**Kick-off: self-driving disinfection robot**

Hospital groups are tendering for a robot that disinfects empty rooms with UV-C light and dry hydrogen peroxide fog, and cleans the air while people are present. Staff have no time to push lamp trolleys about. We need the robot and its charging dock, at 200 sets a year. This is a mid-priced product: price weighs about as much as performance.

**Treatment**
- UV-C: 30 mJ/cm² at 3 m within 15 minutes. Light must start below 0.6 m and reach above 1.4 m. The lamps must be protected from knocks on the way.
- Fog: carry 1 litre (1.1 kg) and put out at least 350 g/h.
- Air: at least 50 m³/h.

**Getting about**
- Fits a 650 mm circle, stands no higher than 1.6 m when travelling, and weighs 80 kg at most without the dock.
- 0.8 m/s on the level, 1 in 12 ramps, 10 mm sills and lift gaps.
- Stops within 0.4 m from full speed on the level, and before a stair edge.
- After a fault, one person must be able to push it aside.

**Power**
- 3 hours of treatment per charge, and a full recharge within 12 hours, unattended.
- The dock runs from a 230 V socket through a standard IEC C13 lead. Nothing that a hand can touch on it may be live when the robot is away.

**People and surroundings**
- UV light must go out when somebody comes near. Anything that moves must yield or stop at a hand. An emergency stop must be within easy reach.
- Surfaces are wiped daily and meet the robot's own fog. Filters are changed by ward staff without tools.

We assemble and test in house. Our suppliers cast, forge, press, cut, fold, weld, mill, turn and grind metal, mould, form and print plastics and rubber, and build circuit boards.

# The design

**How much light, and from where**

I assume 7 W of UV-C from a 25 W tube, 437 mm long, and 15% lost in the reflectors. Nine tubes then send out 54 W. Spread over a sphere of 3 m, that is 54 / (4π × 9) = 0.48 W/m², or 43 mJ/cm² in 15 minutes. Six tubes give 28 and miss the 30 asked for, so I take nine.

Bare tubes round a column would be simplest, but the first bed rail breaks them. Six tubes therefore sit in three doors, 120° apart, and three in a mast that sinks into the body.

**Doors that turn on the spot**

A 148 mm door hinged at its edge would swing out to about 363 mm from the robot's axis: 726 mm across, against 650 allowed. Mine turns about a vertical axis through its own middle, 188 mm out. Its edge reaches only 263 mm, inside the 267 mm base. One face is white skin, the other a folded bright aluminium reflector with two tubes; half a turn swaps them.

Each door stands in two 6001 bearings. Its axis is upright, so on the level bearing friction and the twist of its leads are the only steady load; I allow 0.1 N·m. The worm gear motor gives 0.8. Its clutch slips at 1 N·m, which is 13 N at the edge, 75 mm out, so a hand stops the door. The lamp leads run down the hollow upper pivot.

**Raising the upper lamps**

Fixed upper lamps with the fog head above them would make the robot 1840 mm tall. Lifting the head by 500 mm keeps the cap at 1340 mm for travel. The stroke follows from the lamp windows: raised, their lower edge stands about 10 mm above the safety strip on the deck.

Mast, head and liquid weigh an estimated 9 kg, or 90 N. I size the lift for 200 N. A Tr12 × 3 screw then needs about 0.26 N·m at a friction of 0.15. The 0.8 N·m gear motor gives 0.64 at the screw through its 30 to 24 tooth belt, and 26 mm/s. The thread runs back if friction falls below 0.09, so a 0.5 N·m spring brake holds it.

Two size 15 rails guide the mast. A 100 N push at the raised cap acts 0.9 m above the carriages; over their 63 mm spacing that is about 1.4 kN, shared by two rails. A carriage is rated at 11.4 kN. That push would topple the robot: 184 N·m, against at most 135 from 69 kg on castors 0.2 m out. Six feet must swing out to 0.32 m before the mast rises: inside the 650 mm circle they hold 188 N·m, four only 153. Being 2% over on an estimated mass, that isn't shown until weight and centre of mass are measured. Their room between wheels, castors and the dock's tongue is still to be checked.

**Ramps, sills and stopping**

Two 130 mm hub motors on the centre line turn the robot within its own circle, and four castors keep it upright. Rigid drive wheels would hang free in a hollow, so each rides on two posts with 10 mm of spring travel either way.

At the 80 kg limit a 1 in 12 ramp takes 65 N, plus some 16 N of rolling drag: 2.6 N·m a wheel, against 4 rated. The two 2.5 N·m brakes hold 77 N.

The sill is harder. Each wheel presses down with 187 N (two springs at 78 N, and its own 31 N), so the pair grips with about 262 N at a friction of 0.7. A 50 mm castor needs 1.33 times its load to climb 10 mm. At 69 kg with a full tank, the front castor pair, which trails toward the drive wheels, carries about 170 N and needs 230 N. At 80 kg it would need about 310 N and the tyres would slip, so with these springs the sill sets the real weight limit. At 69 kg, stiffer springs would add grip but unload the castors: the rear pair lifts at an estimated 52 N·m, and braking gives up to 40.

From 0.8 m/s the brakes stop 69 kg in 0.29 m, or about 0.33 m with reaction time. The front cliff sensors dip by 17° and see the floor 475 mm ahead of the trailing castors. At 22° it would be 380, and 80 kg on brakes 15% weak take 430. Where a 1 in 12 ramp begins to fall, the floor they see is up to 620 mm away, within their reach of 700; a stair tread 150 mm down is 950 away.

**Fog above, clean air below**

A compressed-air nozzle would need a heavy compressor. Nine mesh atomisers draw 1.5 W each and give 9 × 45 = 405 g/h; with one blocked, 360. They sit round the dome, above the furniture. The tank is rotomoulded HDPE, which stands peroxide and suits this volume. The bowl under it catches leaks and drains them onto the deck, where they show.

One blower gives about 35 m³/h through filters and plasma module, so there are two ducts. A pipe leads each stream down to a grille behind the lidar.

**Plates inside, formed skin outside**

A welded frame would have to be machined afterwards to line up the rails and bearings. I stack flat parts instead: a 4 mm steel chassis, aluminium plates, and sawn pillars and slotted profiles between them. Laser cutting puts most of the plates' holes in place without tooling.

The large double-curved covers are thermoformed ABS; injection moulds of that size don't pay at 200 a year. Door skins, service hatches and filter panels are parts of a plain cylinder of 215 mm radius, so they are cut flat and curved hot. Small odd shapes such as hoods, bosses and pulls are sintered nylon. The mast's sleeve and reflectors, next to the lamps, are aluminium.

**Power, leads and people**

I count on 340 W during treatment. A 25.6 V, 40 Ah lithium iron phosphate pack holds 1024 Wh. It lies low, on two runners.

A safety board, separate from the computer, watches floor sensors, bumpers, the strip round the neck and four radars. It opens the contactor or the lamp relay. The strip closes at 3 N, before the descending head can press hard.

Two cables follow the mast in an energy chain of 28 mm bend radius. The dock's contacts become live only when the robot's magnet closes a reed switch in its tongue.

**Building it and getting back in**

The base is built up from the chassis. The frame with its lift is built aside and set on four pillars, then come doors, top plate and wiring. Wheels go in from below and the battery from behind; skins and head follow. Door motors come out downward with the doors in place. Filters lie behind magnetic panels.

**Check against the brief**

- Circle 650 mm: met, 560 over the handle; about 640 over the feet, to be checked. Height 1.6 m: met, 1409 with the accessory camera on the cap.
- Mass 80 kg: 68 kg estimated, without the feet and the larger pack; to be weighed with them.
- Light heights: met, 466 to 1550 mm, with a gap between about 900 and 1110. Dose: to be tested. Lamps protected on the way: met, all nine are inside.
- 1 litre: met, the tank holds 1.08 to its brim. Fog 350 g/h: 405 by rating, to be tested. Air 50 m³/h: about 70 expected, to be tested.
- 0.8 m/s: met, 150 W at 4 N·m is 37.5 rad/s, or 2.4 m/s. Ramps: met by calculation. Lift gaps of 10 mm: met for grip, as a castor needs only 0.2 times its load (5 / 24.5); that the floor sensors don't take them for an edge is to be tested. Sills: thin margin, to be tested; the feet and a heavier pack use it up, so each wheel spring must press with 95 N, not 78. At 80 kg the tyres then grip with 309 N against 257 needed, and the castors carry 343 N, more than the 303 they do now. These springs have to wait for that weight: at 69 kg they would leave the castors 235 N, and the rear pair would lift at about 40 N·m, just what braking gives.
- Stop in 0.4 m on the level: 0.33, but about 0.37 at 80 kg, so to be tested, and 0.43 there on weak brakes: missed. At that weight each brake must give 3 N·m, not 2.5, which brings the 0.43 down to 0.37. Before a stair edge, with the 2.5 N·m brakes: 145 mm to spare, 105 at 80 kg, and 45 if the brakes are then 15% weak; to be tested. Down a 1 in 12 ramp these brakes alone need over 2 m at 80 kg, so the controller must hold speed there to 0.3 m/s.
- 3 hours: missed. A new pack just gives it (1024 / 340), but aged to 80% only 2.4. It must grow to 50 Ah. Aged to 80%, that again just gives 3 hours, so the 340 W must be measured before the pack is chosen; whether 50 Ah fit is also to be checked, as only 4 mm are free above the case. Recharge in 12 hours: 6.7 at 6 A; with 50 Ah 8.3, and about 10 with the computer on, where 5 A would take 12.5; to be tested.
- Dead dock contacts: met. C13 lead: met by a C14 inlet. Emergency stop: met, about 1 m up at the front.
- People near, and hands at moving parts: doors met at 13 N; radars, bumpers and the descending head to be tested. The rising head has no strip, only its drive's limit of about 350 N: missed. A sprung nut with a switch must stop the lift at a hand; its springs, room and lead are still to be worked out, and its force is to be tested.
- Pushing by hand: met while battery and wheel driver work; missed otherwise, as nothing else lifts the brakes. Both need a hand release, and so do the feet; how a pull reaches brakes that spring with the wheels is still to be worked out.
- Filters without tools: met. Wiping and fog: to be tested. The gap of 3.5 to 4.5 mm round the doors has no seal, so the boards must be varnished, with their sockets masked; the model shows them bare.
- Cost: not costed; parts and assembly must be priced at 200 sets a year before release.

Changing the battery means taking off the rear shell. I accept that for an unbroken skin.

The model that follows doesn't have the feet, stronger wheel springs and brakes, lift switch, hand releases and larger pack yet. They must be in before it is released.

design.py (build123d, millimetres) builds the pieces and their assembly, and ends with product, the parts list, where each made piece names the folder of its shop programs. Its other words: bodies: what moves as one, the first standing still; joins: how the copies of a body hold; joints: a tree, each at 0 in the pose drawn; stops: copies that meet at the end of a range; couples: gears, screws, belts and cables; rolls: how it runs on the floor; springs: their two ends; cables: drawn only; order: each copy with the way it comes from, and how far; show: about six seconds of the product at work; along: threaded on before the wire is fixed; beside: lies by the product; yearly: how many are made in a year; spec: the ratings, loads, sizes and flows of such a product; drives: what moves each axis; tools: tool points with their payload. Part 1 of 6:

FILE: design.py
"""Self-driving UV-C and dry fog disinfection robot, with its charging dock.

The front is toward -x. Azimuths count from the front toward the left flank (-y).
"""

import math
from functools import cache

from build123d import *


# Skin
WALL, SHELL_WALL, SEAM = 3, 3.3, 0.6  # the two large shells are formed from 5 mm sheet
BASE_R, COLUMN_R = 267, 215
SHELL_FOOT, SHELL_TOP, DECK_Z = 183, 1068.5, 1082
FLARE = [  # height, radius, forward shift of the centre
    (200, BASE_R, 0), (215, 265.5, 1), (230, 260, 3), (245, 251, 6), (260, 241.5, 8),
    (275, 232, 8), (290, 224, 5), (305, 218.5, 2), (320, 215.8, 0.5), (335, COLUMN_R, 0)]
SLOT_Z, SLOT_H, SLOT_REACH, SLOT_RAKE = 246, 28, 96, 22  # the lidar slot's top ends this far past the middle of each front door, and its sill by the rake further
BROW_X, BROW = -160, [(84, 244, 0), (103, 264, 6), (103, 277, 6), (44, 336, 0)]  # the blister over the lidar: its axis; radius, height, blend
SKIRT_Z, BAND_Z, BAND_H, BAND_T, BAND_LAP = 63, 106, 36, 2, 12
SKIRT_SCREW_R, SHELL_SCREW_R = 246, 197
BAY_HALF, BAY_BLOCKS, BAY_TABS = 20.3, 170, 168  # the battery hatch in the back of band and upper skirt: degrees to each side; azimuths of its blocks and tabs
RIBS, RIB_T, RIB_DEPTH = (35.5, 89.5), 8, 16  # stiffen the front shell beside its doors; the second laps under the rear shell
SKIRT_TABS, TAB_T = (25, 78, 102, 150), 8  # back the foot of the shells
APRON_SCREW, APRON_SCREW_R = 56, 243  # holds the apron under the lidar slot to the sensor deck
LUG_AZIMUTH, LUG_H, LUG_SCREW_Y = 151, 10, 10  # four screws in its back, and the handle, free the rear shell for fuses, plugs and computer
BUMPER_Z, BUMPER_H, BUMPER_T, BUMPER_HALF = 72, 20, 10, 58
LIGHT_Z, LIGHT_H, LIGHT_T = 47, 22, 10
PANELS = (116, 244)
PANEL_HALF, PANEL_GAP = 17.3, 1  # degrees to each side of the middle; gap all round
HATCH_Z, HATCH_H, PANEL_Z, PANEL_H = 376, 65, 444, 545
LOUVRES, LOUVRE_Z, LOUVRE_PITCH, LOUVRE_H, LOUVRE_HALF = 28, 464, 6, 3, 11.5
PULL_HALF, PULL_H, PULL_Z = 5, 30, (384, 946)
SPEAKER_AZIMUTH, SPEAKER_R, SPEAKER_Z, SPEAKER_TILT, SPEAKER_HOLE = 118, 234, 266, 33, 3
NOSE_HALF, NOSE_EDGE, NOSE_Z, NOSE_CORNER, NOSE_SEAM, NOSE_HOLE = 120, 178.3, 479, 85, 803, 9  # its sides end in a plane, NOSE_EDGE ahead of the axis
NOSE_Y = (0, 40, 70, 90, 105, 120, 135)
NOSE = [  # height, then how far ahead of the axis the face lies at each NOSE_Y
    (455, 204, 199, 185, 168, 152, 133, 110), (479, 215, 211, 199, 183, 167, 148, 124), (503, 222, 219, 211, 198, 182, 161, 135),
    (533, 227, 225, 219, 209, 194, 173, 145), (573, 229, 227, 222, 214, 199, 178, 150), (625, 230, 228, 223, 216, 201, 178, 150),
    (695, 232, 230, 225, 218, 202, 178, 149), (780, 235, 233, 229, 222, 204, 178, 147), (870, 239, 238, 234, 227, 207, 178, 145),
    (965, 245, 244, 240, 233, 210, 178, 143), (1065, 252, 251, 247, 239, 213, 178, 141)]
NOSE_BROW, BROW_BLEND = [(0, 970), (96, 979), (117, 1045)], 14  # top edge, under the shoulder: middle, corner, horn
NOSE_SCREWS, NOSE_BOSS_T = {"Upper": (101, 712), "Lower": (94, 534)}, 7
EYE_Z, WINDOW_Z, WINDOW_L, WINDOW_W, CAMERA_X = 898, 654, 102, 26, -220
SHOULDER_X, SHOULDER_SLOPE, SHOULDER_BLEND = -170, 54, 40
SHOULDER_PLAN = [(-160, 128), (-240, 93), (-246, 0)]
DECK_EDGE, DECK_TRIM = 31, 10  # radius of the rolled edge, and how much of it is routed off
STOP_ALONG, STOP_CUP_D, STOP_CUP_DEEP, PANEL_HOLE = 74, 48, 16, 22.3
HANDLE_Z, HANDLE_H, HANDLE_T, HANDLE_BEND, HANDLE_EDGE = 1020, 22, 12, 24, 1
HANDLE_ROOT, HANDLE_SPLAY, HANDLE_LEG, HANDLE_BACK = (18, -222), 16, 84, (248, -122)
HANDLE_SCREWS, HANDLE_COUNTERBORE = (32, 54), 12  # along the leg
HANDLE_SEAT, HANDLE_WINDOW = 54, (-61, 2)  # the wedge passes through the shell and bears on the block, metal to metal

# Head
NECK_Z, RIM_Z, CROWN_Z, HEAD_R = 1090, 1213, 1319, 196
BOWL = [(83, NECK_Z, 8), (91, 1116, 30), (135, 1163, 12), (168, 1180, 50), (193, 1203, 14), (HEAD_R, RIM_Z, 0)]  # radius, height, blend
DOME = [(74, CROWN_Z, 10), (100, 1309, 40), (189, 1254, 12), (194, 1243, 5), (HEAD_R, RIM_Z + 1, 0)]
PERFORATIONS, PERFORATION_ROWS, PERFORATION_D, PERFORATION_FIRST, PERFORATION_PITCH = 56, 5, 3.5, 16, 9.5
NOZZLES, NOZZLE_FIRST, NOZZLE_ALONG, NOZZLE_D, NOZZLE_H, NOZZLE_HOLE, ATOMISER_D = 9, 60, 60, 62, 6, 36, 20
CAP_D, CAP_Z, CAP_H = 138, 1320, 20
TANK_D, TANK_H, TANK_THREAD, TANK_PITCH, TANK_NECK_H, TANK_THREAD_L = 110, 118, 90, 2, 20, 12.5  # holds 1 litre
TANK_PORT_D, TANK_PORT_Z, TANK_PORT_AZIMUTHS, HOSE_D = 10, 102, (90, 120), 4  # dip tube and return, in bulkhead fittings under the shoulder
TANK_KEY, TANK_KEY_R, TANK_KEY_H = (0, 24), 13, 7  # sits in the head plate, and holds the tank when the cap is turned
GASKET_T, PAD_T, LINER_T, LINER_GAP = 1.5, 3, 1.5, 1.2  # the two foam rings are squeezed by a third, the cap's liner by a fifth
HEAD_PLATE_Z, HEAD_PLATE_T, HEAD_PLATE_R, HEAD_STUD_R, SPACER_D, HEAD_WAY_D, FILLER_D = 1193, 3, 176, 61, 10, 12, 93
FOG_COVER, FOG_COVER_WALL, FOG_COVER_RIM, FOG_COVER_GAP = (80, 130, 42), 2, 4, 2  # keeps mist and drips off the fog board; its gasket is squeezed by a third
FOG_COVER_WAYS, FOG_COVER_SCREWS = [(-24, 38), (-24, 0), (-24, -34)], (50, 148)  # supply, atomisers, and the three small leads
GLAND_D, GLAND_HOLE, GLAND_RING = 12, 12.2, 1  # an M12 cable gland seals the bowl's floor; its ring is squeezed by a fifth
DRAIN_AZIMUTH, DRAIN_R, DRAIN_Z, DRAIN_FALL = 210, 77, 1097.5, 3  # the bowl's drain: its inner end, and its slope
DRAIN_D, DRAIN_BORE, DRAIN_L, DRAIN_HOLE = 8, 6, 45, 8.1  # it ends outside the wiper ring, so a leak shows on the deck
LOOM_AZIMUTH, LOOM_ALONG = 280, 30  # the plug in the dome at which the atomisers' leads meet

# Running gear
WHEEL_D, WHEEL_W, TRACK, AXLE_D, AXLE_FLAT = 130, 44, 400, 15, 6.5
CHASSIS_Z, CHASSIS_T, CHASSIS_R = 70, 4, 255
CARRIER_Y, CARRIER_T, CARRIER_L, CARRIER_Z, CARRIER_H, CARRIER_EAR = 138, 30, 120, 88, 60, 18
CLAMP_T, CLAMP_GAP, CLAMP_SCREWS = 8, 0.3, (26, 16)  # the plate that squeezes an axle's flat
SPRING_SPAN, SPRING_TRAVEL, POST_D, POST_TOP_D, POST_THREAD = 90, 10, 12, 15, 15
BUSH_D, BUSH_L, SPRING_SEAT_T = 19, 28, 2.5  # KH1228 ball bushings, two on each post
# The wheel springs leave nearly half the weight on the castors: one pair lifts at 52 N m, and a stop on the brakes gives 35, or 40 with the mast up.
SPRING_OD, SPRING_WIRE, SPRING_COILS, SPRING_FREE = 20, 2, 16, 136  # 1.75 N/mm, 78 N each: the tyres grip with 260 N, and a 10 mm sill takes 230
BUMP_D, BUMP_H, BUMP_STUD, BUMP_GIVE = 30, 30, 18, 3  # the rubber that ends a wheel's free rise, and gives this much before the posts' shoulders bear
WHEEL_BRAKE_D, WHEEL_GLAND = 70, (130.5, 24)  # the motor's lead leaves upward through an elbow: its place across, and its height
CASTOR_X, CASTOR_Y, CASTOR_D, CASTOR_TRAIL, CASTOR_HOLES = 179, 116, 50, 23, 48
CLIFF_AZIMUTHS, CLIFF_HEADINGS = (20, 156.5, 203.5, 340), (20, 180, 180, 340)  # the cliff sensors' windows, and the ways they look
CLIFF_R, CLIFF_Z, CLIFF_DIP, DROP_L = 254, 128, 17, 32  # they see the floor 475 ahead of the castors, and it stops in 330, or in 430 at 80 kg on weak brakes
BRACKET_FOOT_R, BRACKET_SHEET, BRACKET_SCREWS = 186, 2, (7, 19)  # the brackets of the cliff sensors
BATTERY_X, BATTERY_Z, BATTERY_L, BATTERY_W, BATTERY_H = 62, 108, 300, 176, 130  # it slides out backward, over the lower skirt, while the robot stands
BATTERY_FLANGE, BATTERY_FLANGE_T, BATTERY_TONGUE_W, BATTERY_SCREW_Y = 16, 3, 80, 77  # a tongue in front, a screwed flange behind
BATTERY_PLUG, BATTERY_GRIP_Z = (60, 98), 62  # on its back: the plug's side face and height, and the handle's height
RUNNER_X, RUNNER_L, RUNNER_FOOT_Y, RUNNER_WEB_Y, RUNNER_LIP = 71, 314, 44, 64, 12  # the two runners on which the battery slides
RUNNER_SCREWS, RUNNER_WAY_Z, RUNNER_WAY_D, CLINCH_HOLE = [(x, 51) for x in (-140, 0, 140)], 91, 10, 6.4
KEEPER_FOOT, KEEPER_LIP, KEEPER_SCREWS = 34, 13, [(26, -25), (26, 25)]  # hooks over the battery's tongue
CONTACT, CONTACT_Z, CONTACT_SUNK, CONTACT_RIM = (32, 26, 3), 37, 2, 4  # a charge contact lies in a groove of its block, which keeps it from turning
STUD_L, STUD_WINDOW, STUD_SPACER = 50, 14, 10  # its stud rises through the block, and clear of the chassis, to a ring terminal
DOCK_MAGNET_D, DOCK_MAGNET_H, DOCK_MAGNET_POCKET = 10, 5, 10.6  # it lies flush in the block, above the contacts' faces, so the dock's pads pass under it
CHARGE_LEAD_D, CLIP_X, CLIP_T, CLIP_ARM = 3.5, 184, 1, 9  # a clip holds each charge lead
SHEET = 1.5  # reflectors, the mast's sleeve and the dock
SENSOR_T, SENSOR_R, SENSOR_BACK_R, LIDAR_X, LIDAR_D = 4, 246, 208, -215, 44
SLOT_APEX, SLOT_SWEEP, SLOT_WALL_L = (-165, -35), 53.5, 258  # the wall behind the lidar: its corner, angle and length
GRILLE_FROM, GRILLE_L, GRILLE_T = 14, 184, 10
PILLARS, PILLAR_AF = [(-100, -85), (-100, 85), (115, -140), (115, 140)], 17

# Frame, doors and lift
FLOOR_Z, TOP_Z, PLATE_T, PLATE_R = 362, 1006, 6, 208  # the faces between which the posts stand
POST_W, POST_L, FRONT_POST_X, RAIL_Y, REAR_POST = 20, 40, -142, 50, (100, 55)  # 20 x 40 profile, slot 6
DOORS = (60, 180, 300)
DOOR_W, DOOR_Z, DOOR_H, DOOR_GAP, DOOR_SWING = 148, 380, 608, 3.5, 180
PIVOT_R, PIVOT_D, PIVOT_SEAT, PIVOT_FLANGE_D, PIVOT_SCREW_Y, END_T = 188, 12, 27.98, 34, 12, 4
BLOCK_L, BLOCK_W, BLOCK_H, STOP_R, STOP_LEAD = 64, 36, 12, 25, 15.7  # pivot block and the hard stops on it
BLOCK_BORE, MOTOR_BOSS_D, CENTRING_H = 23, 13, 14.5  # a ring centres each lower block on its motor's boss
MOTOR_PLATE, MOTOR_PLATE_T, MOTOR_PLATE_SCREW, GEARBOX_X = (62, 42), 5, (-24, 27), -11  # a door motor comes out downward on its plate
DOOR_FLOAT = 1  # the pivots slide in their bearings; the door stands on a shim, and has as much end float at the top
PRESENCE_AZIMUTHS, PRESENCE_R, PRESENCE_DROP = (52, 147, 213, 308), 180, 150  # the rear two hang on posts, and look out well under the handle
DOOR_FLOOR_X, DOOR_TUBE_Y, DOOR_SWITCH_Y, DOOR_MAGNET_Y = 11, 27, 45, 52  # the magnet stops over a reed's end
TUBE_D, TUBE_L, TUBE_PINS, TUBE_RISE, HOLDER_T = 26, 437, 12.7, 25, 10  # T8 tube with G13 caps
STROKE, LEAD, SCREW_X = 500, 3, -126  # Tr12 x 3
SCREW_BEARING, SCREW_COLLAR, SCREW_END_D = (8, 22, 7), 4, 6  # two 708 bearings; every end lies under the thread's root of 8.5
RAIL_L, RAIL_HOLES, RAIL_PITCH, RAIL_RISE, CARRIAGE_HOLES, CARRIAGE_Z = 640, 11, 60, 28, 26, (402.5, 465.5)  # size 15 guide
BUFFER_H, SLIDE_T, SLIDE_W, BRACKET_Z, BRACKET_T, LIFT_SWITCH_Y = 9, 8, 138, 432, 15, -66
BELT_PITCH, MOTOR_TEETH, SCREW_TEETH, BELT_CENTRES, BELT_SET, PULLEY_Z = 3, 30, 24, 52.42, 0.75, 353  # HTD 3M belt of 62 teeth; the motor shifts in its holes to tension it
MAST_R, MAST_LAMPS, MAST_FLOOR_R, MAST_TUBE_Z = 86, (0, 120, 240), 44, 832
DISC_T, FOOT_DISC_Z, TONGUE_W, SLEEVE_SCREWS = 10, (392, 485), 50, (60, 150, 210, 300)
SLEEVE_TOP_Z, SLEEVE_HEAD_D, SLEEVE_SINK_D = 1084, 6, 6.2  # countersunk screws with small heads hold the sleeve's top, and pass the wiper
SLEEVE_HALF = 179.5  # the seam stays open: the sleeve springs over the discs, and its screws draw it onto them
WIPER_R, WIPER_T, DECK_SCREW_R, STANDOFF_AF, DECK_WAY = 114, 4, 103, 12, 178
STRIP_R, STRIP_W, STRIP_T, STRIP_LEAD, STRIP_HOLE = 88, 9, 3, (20, 94), 5.4  # stops the lift at a finger under the head or in a lamp window
DUCT_R, DUCT_W, DUCT_T, SHELF_Z, FILTER_H, MAGNET_ANGLE = 135, 100, 1, 456, 180, 15.6
COVER_X, COVER_TOP, COVER_LIP, PLENUM, TONGUE_Y = 61.5, 968, 22, 22, 42  # the cover that makes all air pass the filters
SEAL_GAP, SEAL_SQUEEZE, SEAL_GRIP, SEAL_LIP = 1.5, 0.6, 3, 0.8  # sponge edge seals close cover and shelf against the duct's walls
SHELF_L, SWITCH_PANEL_X, KNOB_D, KNOB_H, KNOB_TURN = 62, 45, 16, 14, 45  # the shelf's panel is set back, so the hatch shuts over the main switch's knob
BLOWER_D, BLOWER_T, BLOWER_MOUTH, BLOWER_EARS = 94, 33, 52, [(38, 38), (-38, 38), (38, -38)]  # 35 m3/h a side against 250 Pa
PIPE_R, PIPE_Y, PIPE_W, PIPE_T, PIPE_WALL, PIPE_L = 115.5, 20, 50, 25, 1.5, 610  # leads the cleaned air down to the grilles
SPIGOT_W, SPIGOT_T, SPIGOT_L, SPIGOT_RUNOUT = 49.7, 24.7, 18, 5  # the pipe's top is milled to enter the blower's mouth with 0.2 of glue line all round
OUTLET_PLAN, OUTLET_EARS, OUTLET_WALL = [(105, 112, 8), (105, 66, 8), (-70, 66, 20)], [(75, 137), (-85, 52)], 2
PROBE_Z, SAMPLE_WAY_D = 530, 10  # the probe draws room air from behind the louvres, ahead of the filters
TRAY_Z, TRAY_H, TRAY_W, TRAY_T = 515, 430, 216, 3
BOARD_T, BOARD_RISE, BOARD_EDGE = 2, 10, 5
CONTROL_BOARD, POWER_BOARD, FOG_BOARD, SAFETY_BOARD, DOCK_BOARD = (140, 130), (76, 110), (70, 120), (150, 56), (80, 60)
POWER_SOCKETS = {"battery": (-27, 20), "contactor": (-10, 23), "wheels": (29, 34), "trunk": (29, 11), "charge": (29, -10),
                 "main switch": (-19, -44), "converter": (-4, -44), "stop": (8, -44), "coil": (20, -44), "brake release": (-30, -33), "safety": (32, -33)}
CONTROL_SOCKETS = {"supply": (48, -55), **{name: (22 * k - 44, -55) for k, name in enumerate(("right door", "lift", "rear door", "left door"))},
                   **{name: (49 - 14 * k, 55) for k, name in enumerate(("left lamps", "rear lamps", "mast lamps", "right lamps", "brake", "air", "light"))}, "fog": (-58, 42),
                   **{name: (-62, 20 - 17 * k) for k, name in enumerate(("right door ends", "rear door ends", "bus"))},
                   **{name: (62, 28 - 15 * k) for k, name in enumerate(("lamp permit", "encoder", "lift ends", "left door ends"))}}
FOG_SOCKETS = {"supply": FOG_COVER_WAYS[0], "atomisers": FOG_COVER_WAYS[1], "level": FOG_COVER_WAYS[2], "pump": (-24, -22), "fan": (-24, -46)}
SAFETY_SOCKETS = {**{name: (x, -21) for name, x in (("left floor", 55), ("right floor", 35), ("front bumper", 19), ("rear bumper", 8), ("supply", -40))},
                  **{name: (x, 21) for name, x in (("lamp permit", 58), ("neck strip", 46), ("presence", -42), ("bus", -57))}}
DOCK_SOCKETS = {"charger": (-25, -16), "contacts": (-5, -16), "reed switch": (12, -16), "beacon": (28, 0)}

# Cable ways
LIGHT_LEAD = 292  # through the chassis
BUMPER_LEADS, BUMPER_LEAD_Z = (12, 140), 84  # through the skirt
BASE_WAYS = [(146, -108), (146, 108), (-118, 0)]  # through the sensor deck
DUCT_WAY_Y = -26
DUCT_WAYS = [(DUCT_WAY_Y, z) for z in (406, 860, 427)]  # through the back of each air duct: switch or socket, plasma module, sampling hose
FRAME_WAYS, FRONT_WAY, SWITCH_WAY_R, PLATE_WAY_D = [(30, -112), (30, 112)], (-177, 51), 112, 20  # through the top and floor plates
CHAIN_AZIMUTH, CHAIN_R, CHAIN_BEND, CHAIN_W, CHAIN_H, CHAIN_ROOM = 88, 100, 28, 16, 15, 10  # the mast's energy chain hangs in a U
CHAIN_Z, CHAIN_LOOP_Z, CHAIN_END_L, CHAIN_SCREWS, CHAIN_WAY = 422, 404, 24, (7, 17), (4, -124)  # its moving end, its loop, and the way down to it
CHAIN_POST, CHAIN_POST_SCREWS = (25, 12), (6, 19)  # carries the fixed end and backs the hanging leg
SLEEVE_WAY, SLEEVE_WAY_D, MAST_LEADS, HEAD_WAY = (CHAIN_AZIMUTH, 466), 14, 204, (-70, -40)  # into the mast, out to its lamps, and through the head plate

# Dock
DOCK_X, DOCK_Y, DOCK_FOOT = 283, -142, 4
DOCK_L, DOCK_FRONT_W, DOCK_TAPER, DOCK_CORNER = 125, 236, 22, 40  # its end walls splay by the taper
DOCK_RIM = [(0, 178), (12, 178), (56, 206), (DOCK_L, 206)]  # where case and lid meet, from the front
DOCK_CROWN = [(170, 0, 0, 0), (184, 0, 0, 0), (197, 3, 0, 0), (208, 9, 0.5, 0.5), (219, 18, 6, 2.5), (228, 31, 22, 8), (233, 50, 60, 20)]  # height; set-in of front, ends and back
EARTH_STUD, TONGUE_WAY_Z, TONGUE_WAY_D, BEACON_WINDOW = (66, -112), 14, 12, (32, 14)
TONGUE_L, TONGUE_ROOT_W, TONGUE_TIP_W, TONGUE_H, CONTACT_X, CONTACT_Y = 71, 116, 62, 25, 234, 20
TONGUE_HEEL, TONGUE_BORDER = (26, 54, 15), 7  # the cover round the contacts sweeps up to the case: length, width and rise; its seam lies this far inside the edge
LID_BAND, GROOVE = 96, (1.2, 0.6)  # two seams run across the lid; width and depth of a seam

# Sizes that follow
INNER_R = COLUMN_R - WALL
CHASSIS_TOP = CHASSIS_Z + CHASSIS_T
BAND_R, RING_HALF = BASE_R - WALL - 0.05, 179.9 - BAY_HALF
CONTACT_BLOCK_H = CHASSIS_Z - CONTACT_Z - CONTACT[2] + CONTACT_SUNK
DUCT_SHEET_HALF = DUCT_W / 2 - DUCT_T - SEAL_GAP
SENSOR_Z = SLOT_Z - SENSOR_T
AXLE_Z = WHEEL_D / 2
POST_Y = CARRIER_Y + CARRIER_T / 2
SPRING_Z = CARRIER_Z + CARRIER_H + SPRING_SEAT_T
BUMP_Z = CARRIER_Z + CARRIER_H + SPRING_TRAVEL + BUMP_H
FRAME_H = TOP_Z - FLOOR_Z
UNDER_FLOOR, OVER_TOP = FLOOR_Z - PLATE_T, TOP_Z + PLATE_T
RAIL_X = FRONT_POST_X + POST_L / 2
SLIDE_X = RAIL_X + RAIL_RISE
SLIDE_Z, SLIDE_H = FLOOR_Z + BUFFER_H, FRAME_H - STROKE - 2 * BUFFER_H
TRAY_X = FRONT_POST_X - POST_L / 2 - TRAY_T
MOTOR_X = SCREW_X - BELT_CENTRES
CHAIN_FIXED_Z = CHAIN_Z + STROKE / 2 + 16
TROUGH_Z = FOOT_DISC_Z[1] + DISC_T
TROUGH_H = NECK_Z - DISC_T - TROUGH_Z
HEAD_PLATE_TOP = HEAD_PLATE_Z + HEAD_PLATE_T
CAP_SEAT = HEAD_PLATE_TOP + TANK_H + TANK_NECK_H + LINER_GAP - CAP_Z
DOOR_HALF = math.degrees(math.asin(DOOR_W / 2 / COLUMN_R))
PITCH = {3: 0.5, 4: 0.7, 5: 0.8, 6: 1, 8: 1.25}
CLEAR = {3: 3.4, 4: 4.5, 5: 5.5, 6: 6.6, 8: 9}
PILOT, PASS = 2.6, 3.9  # pilot and clearance holes for 3.5 tapping screws
ON = (Align.CENTER, Align.CENTER, Align.MIN)
UNDER = (Align.CENTER, Align.CENTER, Align.MAX)
FLIP, QUARTER = Rot(180, 0, 0), Rot(0, 0, 90)
SIDES = (-1, 1)


# Frames


def facing(azimuth):
    """+x points outward at this azimuth."""
    return Rot(0, 0, 180 + azimuth)


def looking(point, way, x=None):
    """+z points this way."""
    return Location(Plane(origin=point, x_dir=x, z_dir=way))


def outward(x, y, z):
    """+z points along +x, and +y up."""
    return looking((x, y, z), (1, 0, 0), (0, 1, 0))


def inward(x, y, z):
    """+z points along -x, and +y up."""
    return looking((x, y, z), (-1, 0, 0), (0, -1, 0))


def polar(radius, angle):
    return radius * math.cos(math.radians(angle)), radius * math.sin(math.radians(angle))


def corners(length, width):
    return [(x * length / 2, y * width / 2) for x in SIDES for y in SIDES]


def on_profile(start, end, along, side=1):
    """A frame on a straight of a turned profile, with +z square to it."""
    run = (Vector(end[0], 0, end[1]) - Vector(start[0], 0, start[1])).normalized()
    return looking(Vector(start[0], 0, start[1]) + run * along, Vector(-run.Z, 0, run.X) * side, run)


def inner(frames, places):
    return [frame * place for frame in frames for place in places]


def board_holes(size):
    return corners(size[0] - 2 * BOARD_EDGE, size[1] - 2 * BOARD_EDGE)


def ears(length, rise=2):
    """The two screws of a bought unit whose case is this long."""
    return [Pos(s * (length / 2 + 6), 0, rise) for s in SIDES]


WHEEL_FRAMES = [facing(90), facing(270)]
CASTOR_FRAMES = [Pos(x, y, CHASSIS_Z) for x, y in corners(2 * CASTOR_X, 2 * CASTOR_Y)]
DOOR_FRAMES = [facing(a) * Pos(PIVOT_R, 0) for a in DOORS]
CLIFF_FRAMES = [facing(a) * Pos(BAND_R, 0) * Rot(0, 0, heading - a) * Pos(-BAND_R, 0) for a, heading in zip(CLIFF_AZIMUTHS, CLIFF_HEADINGS)]
CLIFF_SEAT = Pos(CLIFF_R, 0, CLIFF_Z) * Rot(0, CLIFF_DIP - 90, 0) * Pos(0, 0, DROP_L)  # the sensor looks along -z
DOOR_ENDS = [Pos(0, 0, DOOR_Z), Pos(0, 0, DOOR_Z + DOOR_H) * FLIP]
PANEL_FRAMES = [facing(a) for a in PANELS]
MAST_FRAMES = [facing(a) for a in MAST_LAMPS]
SLOT_LEFT = Pos(*SLOT_APEX, SLOT_Z) * Rot(0, 0, -SLOT_SWEEP)  # x along the wall, y behind it
SLOT_FRAMES = [SLOT_LEFT, Pos(0, 0, 2 * SLOT_Z + SLOT_H) * FLIP * SLOT_LEFT]
HANDLE_LEFT = Pos(*HANDLE_ROOT) * Rot(0, 0, -HANDLE_SPLAY)  # x along the leg, y toward the column
HANDLE_FRAMES = [Pos(0, 0, HANDLE_Z) * turn * HANDLE_LEFT for turn in (Rot(), FLIP)]
SHOULDER_FOOT = (SHOULDER_X - polar(200, SHOULDER_SLOPE)[0], DECK_Z - polar(200, SHOULDER_SLOPE)[1])
STOP_FRAME = on_profile((SHOULDER_X, DECK_Z), SHOULDER_FOOT, STOP_ALONG, -1)
SPEAKER_FRAME = facing(SPEAKER_AZIMUTH) * Pos(SPEAKER_R, 0, SPEAKER_Z) * Rot(0, 90 - SPEAKER_TILT, 0)
DRAIN_FRAME = facing(DRAIN_AZIMUTH) * Pos(DRAIN_R, 0, DRAIN_Z) * Rot(0, 90 + DRAIN_FALL, 0)
NOZZLE_FRAMES = [facing(NOZZLE_FIRST + 360 * k / NOZZLES) * on_profile(DOME[1], DOME[2], NOZZLE_ALONG) for k in range(NOZZLES)]
DOCK = Pos(DOCK_X, DOCK_Y, DOCK_FOOT)
DOCK_W = DOCK_FRONT_W + 2 * DOCK_L * math.tan(math.radians(DOCK_TAPER))
DOCK_SIDE = Pos(DOCK_L, -DOCK_W / 2) * Rot(0, 0, -DOCK_TAPER) * Rot(90, 0, 0)  # the near end wall, from its back edge: x to the back, y up
BLOCK_HOLES = [polar(STOP_R, s * (90 - STOP_LEAD)) for s in SIDES]
DOOR_MOTOR_HOLES = [(GEARBOX_X + x, y) for x, y in corners(48, 30)]
MOTOR_PLATE_HOLES = [(MOTOR_PLATE_SCREW[0], s * MOTOR_PLATE_SCREW[1]) for s in SIDES]
BATTERY_HOLES = [((BATTERY_L + BATTERY_FLANGE) / 2, s * BATTERY_SCREW_Y) for s in SIDES]
LIFT_MOTOR_HOLES = [polar(17.5, 45 + 90 * k) for k in range(4)]
HOUSING_HOLES = [polar(24, 120 * k) for k in range(3)]
BRAKE_HOLES = [polar(20, 120 * k) for k in range(3)]
NUT_HOLES = [polar(15.5, 45 + 90 * k) for k in range(4)]
HANDLE_BLOCK_HOLES = [(21, 66), (64, 76)]
GRILLE_HOLES = [(GRILLE_FROM - 2, SHEET + GRILLE_T / 2), (GRILLE_FROM + GRILLE_L + 12, SHEET + GRILLE_T / 2)]
WALL_SCREW = GRILLE_FROM + GRILLE_L + 28
RAIL_STATIONS = [(k - (RAIL_HOLES - 1) / 2) * RAIL_PITCH for k in range(RAIL_HOLES)]
TRAY_SCREW_Z = (TRAY_Z + 45, TRAY_Z + TRAY_H - 20)
DRIVER, CONTACTOR, CONVERTER, COMPUTER = (88, 120, 30), (44, 40, 48), (64, 44, 22), (150, 120, 44)  # bought cases
BALLAST, PLASMA, PROBE, PUMP, CHARGER = (130, 40, 28), (190, 94, 58), (56, 36, 20), (56, 30, 30), (170, 70, 45)


# Where every copy stands

AT = {}
AT["Chassis"] = [Pos(0, 0, CHASSIS_Z)]
AT["Castor plate"] = AT["Castor fork"] = AT["Castor wheel"] = CASTOR_FRAMES
AT["Castor screw"] = inner(CASTOR_FRAMES, [Pos(x, y, -2) * FLIP for x, y in corners(CASTOR_HOLES, CASTOR_HOLES)])
AT["Castor nut"] = inner(AT["Castor screw"], [Pos(0, 0, -2 - CHASSIS_T) * FLIP])
DROP_AZIMUTHS = (57, 123, 237, 303)  # these guard the drive wheels along an edge; the cliff sensors look ahead and behind
AT["Drop sensor"] = [facing(a) * Pos(244, 0, CHASSIS_Z) for a in DROP_AZIMUTHS]
AT["Drop sensor screw"] = inner(AT["Drop sensor"], [Pos(0, 0, CHASSIS_T)])
AT["Chassis grommet"] = [facing(a) * Pos(226, 0, CHASSIS_TOP) for a in (*DROP_AZIMUTHS, LIGHT_LEAD)]
AT["Cliff bracket"] = inner(CLIFF_FRAMES, [Pos(BRACKET_FOOT_R, 0, CHASSIS_TOP)])
AT["Cliff bracket screw"] = inner(AT["Cliff bracket"], [Pos(x, 0, BRACKET_SHEET) for x in BRACKET_SCREWS])
AT["Cliff sensor"] = inner(CLIFF_FRAMES, [CLIFF_SEAT])
AT["Cliff sensor screw"] = inner(AT["Cliff sensor"], [Pos(0, 0, BRACKET_SHEET)])
AT["Contact block"] = [Pos(CONTACT_X, 0, CHASSIS_Z)]
AT["Contact block screw"] = inner(AT["Contact block"], [Pos(0, s * 6, CHASSIS_T) for s in SIDES])
AT["Charge contact"] = [Pos(CONTACT_X, s * CONTACT_Y, CONTACT_Z + CONTACT[2]) * FLIP for s in SIDES]
AT["Charge contact screw"] = inner(AT["Charge contact"], [Pos(0, 0, CONTACT[2])])
AT["Charge stud spacer"] = [Pos(CONTACT_X, s * CONTACT_Y, CHASSIS_Z) for s in SIDES]
AT["Charge terminal"] = inner(AT["Charge stud spacer"], [Pos(0, 0, STUD_SPACER) * facing(0)])
AT["Charge terminal nut"] = inner(AT["Charge terminal"], [Pos(0, 0, 0.8)])
AT["Charge lead clip"] = [Pos(CLIP_X, s * CONTACT_Y, CHASSIS_TOP) * Rot(0, 0, -90 * s) for s in SIDES]
AT["Charge clip screw"] = inner(AT["Charge lead clip"], [Pos(CLIP_ARM, 0, 2 * CLIP_T)])
AT["Docking magnet"] = AT["Docking magnet screw"] = inner(AT["Contact block"], [Pos(0, 0, -CONTACT_BLOCK_H) * FLIP])
AT["Wheel carrier"] = inner(WHEEL_FRAMES, [outward(CARRIER_Y, 0, AXLE_Z)])
AT["Hub motor stator"] = AT["Hub motor rotor"] = AT["Tyre"] = inner(WHEEL_FRAMES, [outward(TRACK / 2, 0, AXLE_Z)])
AT["Axle clamp"] = inner(WHEEL_FRAMES, [Pos(POST_Y, 0, AXLE_Z - AXLE_FLAT) * QUARTER * FLIP])
AT["Axle clamp screw"] = inner(AT["Axle clamp"], [Pos(x, y, CLAMP_T) for x, y in corners(*CLAMP_SCREWS)])
POST_FRAMES = inner(WHEEL_FRAMES, [Pos(POST_Y, s * SPRING_SPAN / 2) for s in SIDES])
AT["Carrier bush"] = inner(POST_FRAMES, [Pos(0, 0, CARRIER_Z + CARRIER_H - BUSH_L), Pos(0, 0, CARRIER_Z + BUSH_L) * FLIP])
AT["Spring seat"] = inner(POST_FRAMES, [Pos(0, 0, CARRIER_Z + CARRIER_H)])
AT["Spring post"] = AT["Wheel buffer"] = inner(POST_FRAMES, [Pos(0, 0, CHASSIS_TOP)])
AT["Wheel spring"] = inner(POST_FRAMES, [Pos(0, 0, SPRING_Z)])
AT["Spring post screw"] = inner([Pos(0, 0, CHASSIS_Z)], inner(POST_FRAMES, [FLIP])) + inner([Pos(0, 0, SLOT_Z)], POST_FRAMES)
AT["Bump post"] = AT["Bump spring"] = inner(WHEEL_FRAMES, [Pos(POST_Y, 0, BUMP_Z)])
AT["Bump post screw"] = inner(WHEEL_FRAMES, [Pos(POST_Y, 0, SLOT_Z)])
AT["Battery runner"] = [Pos(RUNNER_X, 0, CHASSIS_TOP) * Rot(0, 0, turn) for turn in (180, 0)]
AT["Runner grommet"] = [looking((BASE_WAYS[0][0], s * RUNNER_WEB_Y, RUNNER_WAY_Z), (0, s, 0)) for s in SIDES]
AT["Battery keeper"] = [Pos(BATTERY_X - BATTERY_L / 2 - BATTERY_FLANGE - 2 * BRACKET_SHEET, 0, CHASSIS_TOP)]
AT["Runner screw"] = [at * Pos(x, y, BRACKET_SHEET) for name, screws in (("Battery runner", RUNNER_SCREWS), ("Battery keeper", KEEPER_SCREWS)) for at in AT[name] for x, y in screws]
AT["Battery"] = [Pos(BATTERY_X, 0, BATTERY_Z)]
AT["Battery screw"] = inner(AT["Battery"], [Pos(x, y, BATTERY_FLANGE_T) for x, y in BATTERY_HOLES])
AT["Runner nut"] = inner(AT["Battery"], [Pos(x, y, -BRACKET_SHEET) * FLIP for x, y in BATTERY_HOLES])
AT["Wheel driver"] = [Pos(-178, 0, CHASSIS_TOP) * Rot(0, 0, 90)]
AT["Contactor"] = [Pos(83, -143, CHASSIS_TOP) * QUARTER]
AT["Converter"] = [Pos(-106, 161, CHASSIS_TOP) * Rot(0, 0, 60)]
AT["Power board"] = [Pos(160, 0, SLOT_Z + BOARD_RISE)]
AT["Lower pillar"] = [Pos(x, y, CHASSIS_TOP) for x, y in PILLARS]
AT["Upper pillar"] = [Pos(x, y, SLOT_Z) for x, y in PILLARS]
AT["Pillar stud"] = [Pos(x, y, SLOT_Z + 16) for x, y in PILLARS]
AT["Pillar screw"] = [Pos(x, y, CHASSIS_Z) * FLIP for x, y in PILLARS] + [Pos(x, y, FLOOR_Z) for x, y in PILLARS]
AT["Lower skirt"] = [facing(0) * Pos(0, 0, SKIRT_Z)]
AT["Black band"] = [facing(0) * Pos(0, 0, BAND_Z - BAND_LAP)]
AT["Upper skirt"] = [facing(0) * Pos(0, 0, BAND_Z + BAND_H)]
AT["Skirt block"] = [facing(a) * Pos(SKIRT_SCREW_R, 0, CHASSIS_TOP) for a in (45, 100, 155, 205, 260, 315)]
AT["Skirt screw"] = inner(AT["Skirt block"], [Pos(0, 0, 10)])
AT["Battery hatch"] = [facing(180) * Pos(0, 0, BAND_Z + BAND_H)]
AT["Battery hatch band"] = [facing(180) * Pos(0, 0, CHASSIS_TOP)]
AT["Battery hatch block"] = [facing(s * BAY_BLOCKS) * Pos(SKIRT_SCREW_R, 0, CHASSIS_TOP) for s in SIDES]
AT["Battery hatch screw"] = inner(AT["Battery hatch block"], [Pos(0, 0, 10)])
SONAR_AZIMUTHS = [30 + 60 * k for k in range(6)]
AT["Sonar"] = [facing(a) * outward(BASE_R - WALL, 0, BAND_Z + BAND_H / 2) for a in SONAR_AZIMUTHS]
RECEIVER_AZIMUTHS = (175, 185)
AT["Dock receiver"] = [facing(a) * outward(BAND_R, 0, BAND_Z + BAND_H / 2) for a in RECEIVER_AZIMUTHS]
AT["Dock receiver nut"] = inner(AT["Dock receiver"], [Pos(0, 0, -BAND_T - 0.23) * FLIP])
AT["Bumper"] = [facing(a) * Pos(0, 0, BUMPER_Z) for a in (0, 180)]
AT["Light strip"] = [facing(0) * Pos(0, 0, LIGHT_Z)]
AT["Sensor deck"] = [Pos(0, 0, SENSOR_Z)]
AT["Deck grommet"] = [Pos(x, y, SLOT_Z) for x, y in BASE_WAYS]
AT["Lidar"] = [Pos(LIDAR_X, 0, SENSOR_Z)]
AT["Lidar screw"] = inner(AT["Lidar"], [Pos(x, y, SENSOR_T) for x, y in corners(40, 48)])
AT["Computer"] = [Pos(20, 0, SLOT_Z)]
AT["Slot grille"] = SLOT_FRAMES
AT["Slot wall"] = [Pos(0, 0, SLOT_Z)]
AT["Slot roof"] = [Pos(0, 0, SLOT_Z + SLOT_H)]
GRILLE_SPOTS = [tuple(at.position)[:2] for at in inner(SLOT_FRAMES, [Pos(*p) for p in GRILLE_HOLES])]
AT["Slot roof screw"] = [Pos(x, y, SLOT_Z + SLOT_H + SHEET) for x, y in GRILLE_SPOTS]
AT["Slot wall screw"] = inner(SLOT_FRAMES, [looking((WALL_SCREW, 0, SLOT_H / 2), (0, -1, 0))])

AT["Floor plate"] = [Pos(0, 0, UNDER_FLOOR)]
AT["Top plate"] = [Pos(0, 0, TOP_Z)]
AT["Frame post"] = [Pos(FRONT_POST_X, s * RAIL_Y, FLOOR_Z) for s in SIDES] + [Pos(REAR_POST[0], s * REAR_POST[1], FLOOR_Z) * Rot(0, 0, 90) for s in SIDES]
POST_ENDS = inner(AT["Frame post"], [Pos(s * POST_W / 2, 0) for s in SIDES])
AT["Frame screw"] = inner(POST_ENDS, [Pos(0, 0, -PLATE_T) * FLIP]) + inner(POST_ENDS, [Pos(0, 0, FRAME_H + PLATE_T)])
AT["Rail"] = AT["Nut bar"] = [outward(RAIL_X, s * RAIL_Y, FLOOR_Z + FRAME_H / 2) for s in SIDES]
AT["Rail screw"] = inner(AT["Rail"], [Pos(0, y, 9.7) for y in RAIL_STATIONS])
AT["Carriage"] = [outward(RAIL_X, s * RAIL_Y, z) for s in SIDES for z in CARRIAGE_Z]
AT["Carriage screw"] = inner(AT["Carriage"], [Pos(x, y, RAIL_RISE + SLIDE_T) for x, y in corners(CARRIAGE_HOLES, CARRIAGE_HOLES)])
AT["Slide plate"] = [outward(SLIDE_X, 0, SLIDE_Z)]
AT["Nut bracket"] = [Pos(SCREW_X, 0, BRACKET_Z)]
AT["Nut bracket screw"] = [outward(SLIDE_X + SLIDE_T, s * 15, BRACKET_Z + BRACKET_T / 2) for s in SIDES]
AT["Screw housing"] = [Pos(SCREW_X, 0, FLOOR_Z)]
AT["Lead screw"] = inner(AT["Screw housing"], [QUARTER])
AT["Lead nut"] = AT["Nut bracket"]
AT["Lead nut screw"] = inner(AT["Lead nut"], [Pos(x, y, -6) * FLIP for x, y in NUT_HOLES])
AT["Screw bearing inner"] = AT["Screw bearing outer"] = inner(AT["Lead screw"], [Pos(0, 0, 0), Pos(0, 0, SCREW_BEARING[2])])
AT["Screw collar"] = inner(AT["Lead screw"], [Pos(0, 0, 2 * SCREW_BEARING[2])])
AT["Screw lock nut"] = inner(AT["Lead screw"], [FLIP])
AT["Housing screw"] = inner(AT["Screw housing"], [Pos(x, y, 6) for x, y in HOUSING_HOLES])
AT["Screw bush"] = [Pos(SCREW_X, 0, TOP_Z) * FLIP]
AT["Brake body"] = [Pos(SCREW_X, 0, OVER_TOP)]
AT["Brake rotor"] = inner(AT["Brake body"], [QUARTER])
AT["Brake screw"] = inner(AT["Brake body"], [Pos(x, y, 25) for x, y in BRAKE_HOLES])
AT["Lift motor"] = AT["Lift motor shaft"] = [Pos(MOTOR_X, 0, FLOOR_Z) * QUARTER * FLIP]
AT["Lift motor washer"] = inner(AT["Lift motor"], [Pos(x, y, PLATE_T) for x, y in LIFT_MOTOR_HOLES])
AT["Lift motor screw"] = inner(AT["Lift motor washer"], [Pos(0, 0, 0.8)])
AT["Motor pulley"] = [Pos(MOTOR_X, 0, PULLEY_Z) * QUARTER * FLIP]
AT["Screw pulley"] = [Pos(SCREW_X, 0, PULLEY_Z) * QUARTER * FLIP]
AT["Pulley set screw"] = [at * looking((flat + 6, 0, 3.75), (1, 0, 0)) for at, flat in zip(AT["Motor pulley"] + AT["Screw pulley"], (3, SCREW_END_D / 2 - 0.5))]
AT["Lift belt"] = [Pos(MOTOR_X, 0, PULLEY_Z - 13.85)]
AT["Lift buffer"] = [Pos(SLIDE_X + SLIDE_T / 2, s * 48, z) * turn for z, turn in ((FLOOR_Z, FLIP), (TOP_Z, Rot())) for s in SIDES]
AT["Lift magnet"] = [outward(SLIDE_X + SLIDE_T, LIFT_SWITCH_Y + 4, z) for z in (SLIDE_Z + 7, SLIDE_Z + SLIDE_H - 7)]
LIFT_SWITCHES = [Pos(SLIDE_X + SLIDE_T + 1.5, LIFT_SWITCH_Y, z) * turn for z, turn in ((FLOOR_Z, Rot()), (TOP_Z, FLIP))]
AT["End switch"] = inner(DOOR_FRAMES, [Pos(0, s * DOOR_SWITCH_Y, FLOOR_Z) * Rot(0, 0, 90 * s) for s in SIDES]) + LIFT_SWITCHES
AT["End switch screw"] = inner(AT["End switch"], [Pos(-8, 0, 6)])
AT["Energy chain"] = [facing(CHAIN_AZIMUTH) * Pos(CHAIN_R + CHAIN_BEND, 0, CHAIN_LOOP_Z)]
AT["Chain end"] = inner([facing(CHAIN_AZIMUTH)], [outward(CHAIN_R - CHAIN_H / 2, 0, CHAIN_Z), inward(CHAIN_R + 2 * CHAIN_BEND + CHAIN_H / 2, 0, CHAIN_FIXED_Z)])
AT["Chain saddle"] = AT["Chain end"][:1]
AT["Chain saddle screw"], AT["Chain end screw"] = (inner([end], [Pos(0, y, SHEET) for y in CHAIN_SCREWS]) for end in AT["Chain end"])
AT["Chain post"] = [facing(CHAIN_AZIMUTH) * Pos(CHAIN_R + 2 * CHAIN_BEND + CHAIN_H / 2, 0, FLOOR_Z)]
AT["Chain post screw"] = inner(AT["Chain post"], [Pos(x, 0, -PLATE_T) * FLIP for x in CHAIN_POST_SCREWS])
AT["Foot disc"] = [Pos(0, 0, z) for z in FOOT_DISC_Z]
AT["Foot disc screw"] = [inward(SLIDE_X, s * 15, z + DISC_T / 2) for z in FOOT_DISC_Z for s in SIDES]
AT["Cap disc"] = [Pos(0, 0, NECK_Z - DISC_T)]
AT["Mast reflector"] = inner(MAST_FRAMES, [Pos(MAST_FLOOR_R, 0, TROUGH_Z)])
AT["Lamp lead grommet"] = inner(MAST_FRAMES, [outward(MAST_FLOOR_R, 0, MAST_TUBE_Z + s * MAST_LEADS) for s in SIDES])
TROUGH_SCREWS = [Pos(20, s * 10, SHEET) for s in SIDES]
AT["Mast reflector screw"] = inner(AT["Mast reflector"], inner([Pos(), Pos(0, 0, TROUGH_H) * FLIP], TROUGH_SCREWS))
AT["Mast sleeve"] = [facing(0) * Pos(0, 0, FOOT_DISC_Z[0])]
AT["Sleeve grommet"] = [facing(SLEEVE_WAY[0]) * outward(MAST_R - 0.1, 0, SLEEVE_WAY[1])]
AT["Sleeve screw"] = [facing(a) * outward(MAST_R, 0, z + DISC_T / 2) for z in FOOT_DISC_Z for a in SLEEVE_SCREWS]
AT["Sleeve top screw"] = [facing(a) * outward(MAST_R - 0.1, 0, SLEEVE_TOP_Z) for a in SLEEVE_SCREWS]
AT["Mast ballast"] = [MAST_FRAMES[0] * looking((MAST_FLOOR_R - SHEET, 0, MAST_TUBE_Z), (-1, 0, 0), (0, 0, 1))]

AT["Door motor"] = AT["Door motor shaft"] = AT["Door motor plate"] = inner(DOOR_FRAMES, [Pos(0, 0, UNDER_FLOOR - MOTOR_PLATE_T)])
AT["Door motor screw"] = inner(AT["Door motor plate"], [Pos(x, y, MOTOR_PLATE_T) for x, y in DOOR_MOTOR_HOLES])
AT["Motor plate screw"] = inner(AT["Door motor plate"], [Pos(x, y) * FLIP for x, y in MOTOR_PLATE_HOLES])
AT["Pivot block"] = inner(DOOR_FRAMES, [Pos(0, 0, FLOOR_Z)]) + inner(DOOR_FRAMES, [Pos(0, 0, TOP_Z) * FLIP])
AT["Pivot block screw"] = inner(AT["Pivot block"], [Pos(x, y, BLOCK_H) for x, y in BLOCK_HOLES])
AT["Door bearing inner"] = AT["Door bearing outer"] = inner(AT["Pivot block"], [Pos(0, 0, BLOCK_H - 8)])
AT["Centring ring"] = AT["Door motor"]
AT["Door shim"] = inner(DOOR_FRAMES, [Pos(0, 0, FLOOR_Z + BLOCK_H)])
AT["Door end"] = inner(DOOR_FRAMES, DOOR_ENDS)
AT["Door pivot"] = inner(AT["Door end"], [FLIP])
AT["Lamp lead bush"] = inner(AT["Door end"][1::2], [Pos(0, 0, END_T + SHEET)])
AT["Door screw"] = inner(AT["Door end"], [Pos(-3, s * PIVOT_SCREW_Y, END_T + SHEET) for s in SIDES])
AT["Door reflector"] = inner(DOOR_FRAMES, [Pos(0, 0, DOOR_Z + END_T)])
AT["Door rib"] = inner(DOOR_FRAMES, [Pos(0, 0, DOOR_Z + DOOR_H * k / 3) for k in (1, 2)])
AT["Door skin"] = [facing(a) * Pos(0, 0, DOOR_Z) for a in DOORS]
AT["Door stop pin"] = inner(DOOR_FRAMES, [Pos(0, STOP_R, DOOR_Z + END_T - 8)])
AT["Door magnet"] = inner(DOOR_FRAMES, [Pos(0, DOOR_MAGNET_Y, DOOR_Z) * FLIP])
TUBE_FRAMES = inner(DOOR_FRAMES, [inward(DOOR_FLOOR_X, s * DOOR_TUBE_Y, DOOR_Z + DOOR_H / 2) for s in SIDES]) + inner(MAST_FRAMES, [outward(MAST_FLOOR_R, 0, MAST_TUBE_Z)])
AT["UV tube"] = inner(TUBE_FRAMES, [Pos(0, 0, TUBE_RISE)])
AT["Tube holder"] = inner(TUBE_FRAMES, [Rot(0, 0, turn) * Pos(0, TUBE_L / 2 + 0.3) for turn in (0, 180)])
HOLDER_SCREW = HOLDER_T + 7
AT["Holder screw"] = inner(AT["Tube holder"], [Pos(0, HOLDER_SCREW, 3)])
AT["Door ballast"] = [facing(a) * Pos(138, 0, OVER_TOP) * Rot(0, 0, 90) for a in DOORS]
PRESENCE_FRAMES = [facing(a) * Pos(PRESENCE_R, 0) for a in PRESENCE_AZIMUTHS]
AT["Sensor post"] = inner(PRESENCE_FRAMES[1:3], [Pos(0, 0, TOP_Z - PRESENCE_DROP)])
AT["Sensor post screw"] = inner(PRESENCE_FRAMES[1:3], [Pos(0, 0, OVER_TOP)])
AT["Presence sensor washer"] = [PRESENCE_FRAMES[0] * Pos(0, 0, OVER_TOP), *inner(AT["Sensor post"], [FLIP]), PRESENCE_FRAMES[3] * Pos(0, 0, OVER_TOP)]
AT["Presence sensor"] = inner(AT["Presence sensor washer"], [Pos(0, 0, 0.8)])
AT["Presence sensor screw"] = inner(AT["Presence sensor"], [Pos(0, 0, 2)])

AT["Plate grommet"] = inner(PANEL_FRAMES, [Pos(SWITCH_WAY_R, DUCT_WAY_Y, FLOOR_Z)]) + [Pos(x, y, OVER_TOP) for x, y in [*FRAME_WAYS, CHAIN_WAY]]

AT["Air duct"] = inner(PANEL_FRAMES, [Pos(DUCT_R, 0, FLOOR_Z)])
AT["Duct grommet"], AT["Plasma grommet"] = (inner(PANEL_FRAMES, [outward(DUCT_R + DUCT_T, y, z) for y, z in ways]) for ways in (DUCT_WAYS[::2], DUCT_WAYS[1:2]))
DUCT_SCREWS = [(16, s * 24) for s in SIDES]
AT["Duct foot screw"] = inner(AT["Air duct"], [Pos(x, y, -PLATE_T) * FLIP for x, y in DUCT_SCREWS])
AT["Duct top screw"] = inner(AT["Air duct"], [Pos(x, y, FRAME_H + PLATE_T) for x, y in DUCT_SCREWS])
AT["Duct shelf"] = inner(PANEL_FRAMES, [Pos(DUCT_R + DUCT_T, 0, SHELF_Z)])
SHELF_SCREWS, SOCKET_DROP = [(s * 30, 14) for s in SIDES], SHELF_Z - DUCT_WAYS[0][1]
AT["Shelf screw"] = inner(AT["Duct shelf"], [outward(DUCT_T, y, z) for y, z in SHELF_SCREWS])
AT["Shelf seal"] = inner(AT["Duct shelf"], [Pos(0, 0, -DUCT_T) * FLIP, Pos()])
AT["Main switch"], AT["Charge socket"] = ([at * outward(SWITCH_PANEL_X, DUCT_WAY_Y, -SOCKET_DROP)] for at in AT["Duct shelf"])
AT["Main switch knob"] = AT["Main switch"]
AT["Panel nut"] = inner(AT["Main switch"] + AT["Charge socket"], [Pos(0, 0, -DUCT_T) * FLIP])
AT["Carbon filter"] = inner(AT["Duct shelf"], [Pos(28, 0)])
AT["Dust filter"] = inner(AT["Duct shelf"], [Pos(48, 0)])
PLASMA_Z, DUCT_FAN_Z = SHELF_Z + FILTER_H + 13 + PLASMA[0] / 2, 920
AT["Plasma module"] = inner(PANEL_FRAMES, [looking((DUCT_R + DUCT_T, 0, PLASMA_Z), (1, 0, 0), (0, 0, 1))])
AT["Air fan"] = inner(PANEL_FRAMES, [inward(DUCT_R, 0, DUCT_FAN_Z)])
AT["Blower screw"] = inner(AT["Air fan"], [Pos(x, y, -DUCT_T) * FLIP for x, y in BLOWER_EARS])
AT["Blower nut"] = inner(AT["Air fan"], [Pos(x, y, 4) for x, y in BLOWER_EARS])
AT["Air pipe"] = inner(PANEL_FRAMES, [Pos(PIPE_R, PIPE_Y, SLOT_Z + SLOT_H - 1)])
AT["Left air outlet"] = AT["Right air outlet"] = [Pos(0, 0, SLOT_Z)]
AT["Outlet screw"] = [Pos(x, s * y, SLOT_Z + OUTLET_WALL) for s in SIDES for x, y in OUTLET_EARS]
PROBE_SEATS = inner(PANEL_FRAMES, [looking((DUCT_R, DUCT_WAY_Y, PROBE_Z), (-1, 0, 0), (0, 0, 1))])
AT["Blanking screw"], AT["Air probe"] = inner(PROBE_SEATS[:1], ears(PROBE[0], 0)), PROBE_SEATS[1:]
AT["Sheet unit screw"] = inner(AT["Mast ballast"], ears(BALLAST[0])) + inner(AT["Plasma module"], ears(PLASMA[0]))
COVER_Z = SHELF_Z + FILTER_H - 0.5
COVER_SCREWS = [(s * 30, COVER_TOP + COVER_LIP - 8 - COVER_Z) for s in SIDES]
AT["Duct cover"] = AT["Left cover seal"] = AT["Right cover seal"] = inner(PANEL_FRAMES, [Pos(DUCT_R + DUCT_T, 0, COVER_Z)])
AT["Cover screw"] = inner(AT["Duct cover"], [outward(DUCT_T, y, z) for y, z in COVER_SCREWS])
AT["Filter panel"] = inner(PANEL_FRAMES, [Pos(0, 0, PANEL_Z)])
AT["Service hatch"] = inner(PANEL_FRAMES, [Pos(0, 0, HATCH_Z)])
AT["Panel pull"] = inner(PANEL_FRAMES, [Pos(0, 0, z) for z in PULL_Z])
MAGNET_Z = (HATCH_Z + HATCH_H / 2, PANEL_Z + 15, PANEL_Z + PANEL_H - 15)
AT["Panel magnet"] = inner(PANEL_FRAMES, [Rot(0, 0, s * MAGNET_ANGLE) * outward(INNER_R - 3.05, 0, z) for z in MAGNET_Z for s in SIDES])

AT["Sensor tray"] = [inward(TRAY_X + TRAY_T, 0, TRAY_Z)]
AT["Tray screw"] = [inward(TRAY_X, s * RAIL_Y, z) for s in SIDES for z in TRAY_SCREW_Z]
AT["Slot nut"] = inner(AT["Tray screw"], [Pos(0, 0, -TRAY_T)])
AT["Control board"] = [inward(TRAY_X - BOARD_RISE, 0, 795)]
AT["Safety board"] = [inward(TRAY_X - BOARD_RISE, 0, 596)]
AT["Depth camera"] = [inward(CAMERA_X, 0, WINDOW_Z)]
AT["Camera spacer"] = [inward(TRAY_X, 0, WINDOW_Z + s * 22.5) for s in SIDES]
AT["Camera screw"] = inner(AT["Camera spacer"], [Pos(0, 0, -TRAY_T) * FLIP])

AT["Front shell"] = AT["Rear shell"] = AT["Deck"] = AT["Upper nose"] = AT["Lower nose"] = AT["Nose splice"] = AT["Camera bezel"] = [Pos()]
AT["Upper left boss"] = AT["Upper right boss"] = AT["Lower left boss"] = AT["Lower right boss"] = AT["Speaker seat"] = [Pos()]
AT["Nose screw"] = [inward(TRAY_X - NOSE_BOSS_T, s * y, z) for y, z in NOSE_SCREWS.values() for s in SIDES]
AT["Front camera"] = [inward(-240.8, 0, EYE_Z) * Rot(3.3, 0, 0)]
AT["Front camera nut"] = inner(AT["Front camera"], [Pos(0, 0, -WALL - 0.4) * FLIP])
SHELL_BLOCKS = [(FLOOR_Z, 28), (OVER_TOP, 42), (OVER_TOP, 80)]
AT["Shell block"] = [facing(s * a) * Pos(SHELL_SCREW_R, 0, z) for z, a in SHELL_BLOCKS for s in SIDES]
AT["Shell screw"] = inner(AT["Shell block"], [Pos(0, 0, 10)])
AT["Shell rib"] = [facing(s * a) * Pos(math.sqrt((COLUMN_R - SHELL_WALL) ** 2 - (RIB_T / 2) ** 2), 0, FLOOR_Z + FRAME_H / 2) for a in RIBS for s in SIDES]
AT["Skirt tab"] = [facing(s * a) * Pos(math.sqrt((BASE_R - WALL) ** 2 - (TAB_T / 2) ** 2), 0, SHELL_FOOT - SEAM) for a in (*SKIRT_TABS, BAY_TABS) for s in SIDES]
AT["Left apron block"] = AT["Right apron block"] = [Pos()]
AT["Apron screw"] = [facing(-s * APRON_SCREW) * Pos(APRON_SCREW_R, 0, SLOT_Z) for s in SIDES]
AT["Rear lug"] = [facing(s * LUG_AZIMUTH) * Pos(SHELL_SCREW_R, 0, z) for z in (FLOOR_Z, OVER_TOP) for s in SIDES]
AT["Lug screw"] = inner(AT["Rear lug"], [Pos(0, s * LUG_SCREW_Y, LUG_H) for s in SIDES])
AT["Rear shell screw"] = inner(AT["Rear lug"], [outward(COLUMN_R - SHELL_SCREW_R, 0, LUG_H / 2)])
AT["Speaker"] = [SPEAKER_FRAME * Pos(0, 0, -9)]
AT["Handle"] = [Pos(0, 0, HANDLE_Z)]
AT["Handle wedge"] = AT["Handle block"] = HANDLE_FRAMES
AT["Handle screw"] = inner(HANDLE_FRAMES, [looking((x, 0, 0), (0, -1, 0)) for x in HANDLE_SCREWS])
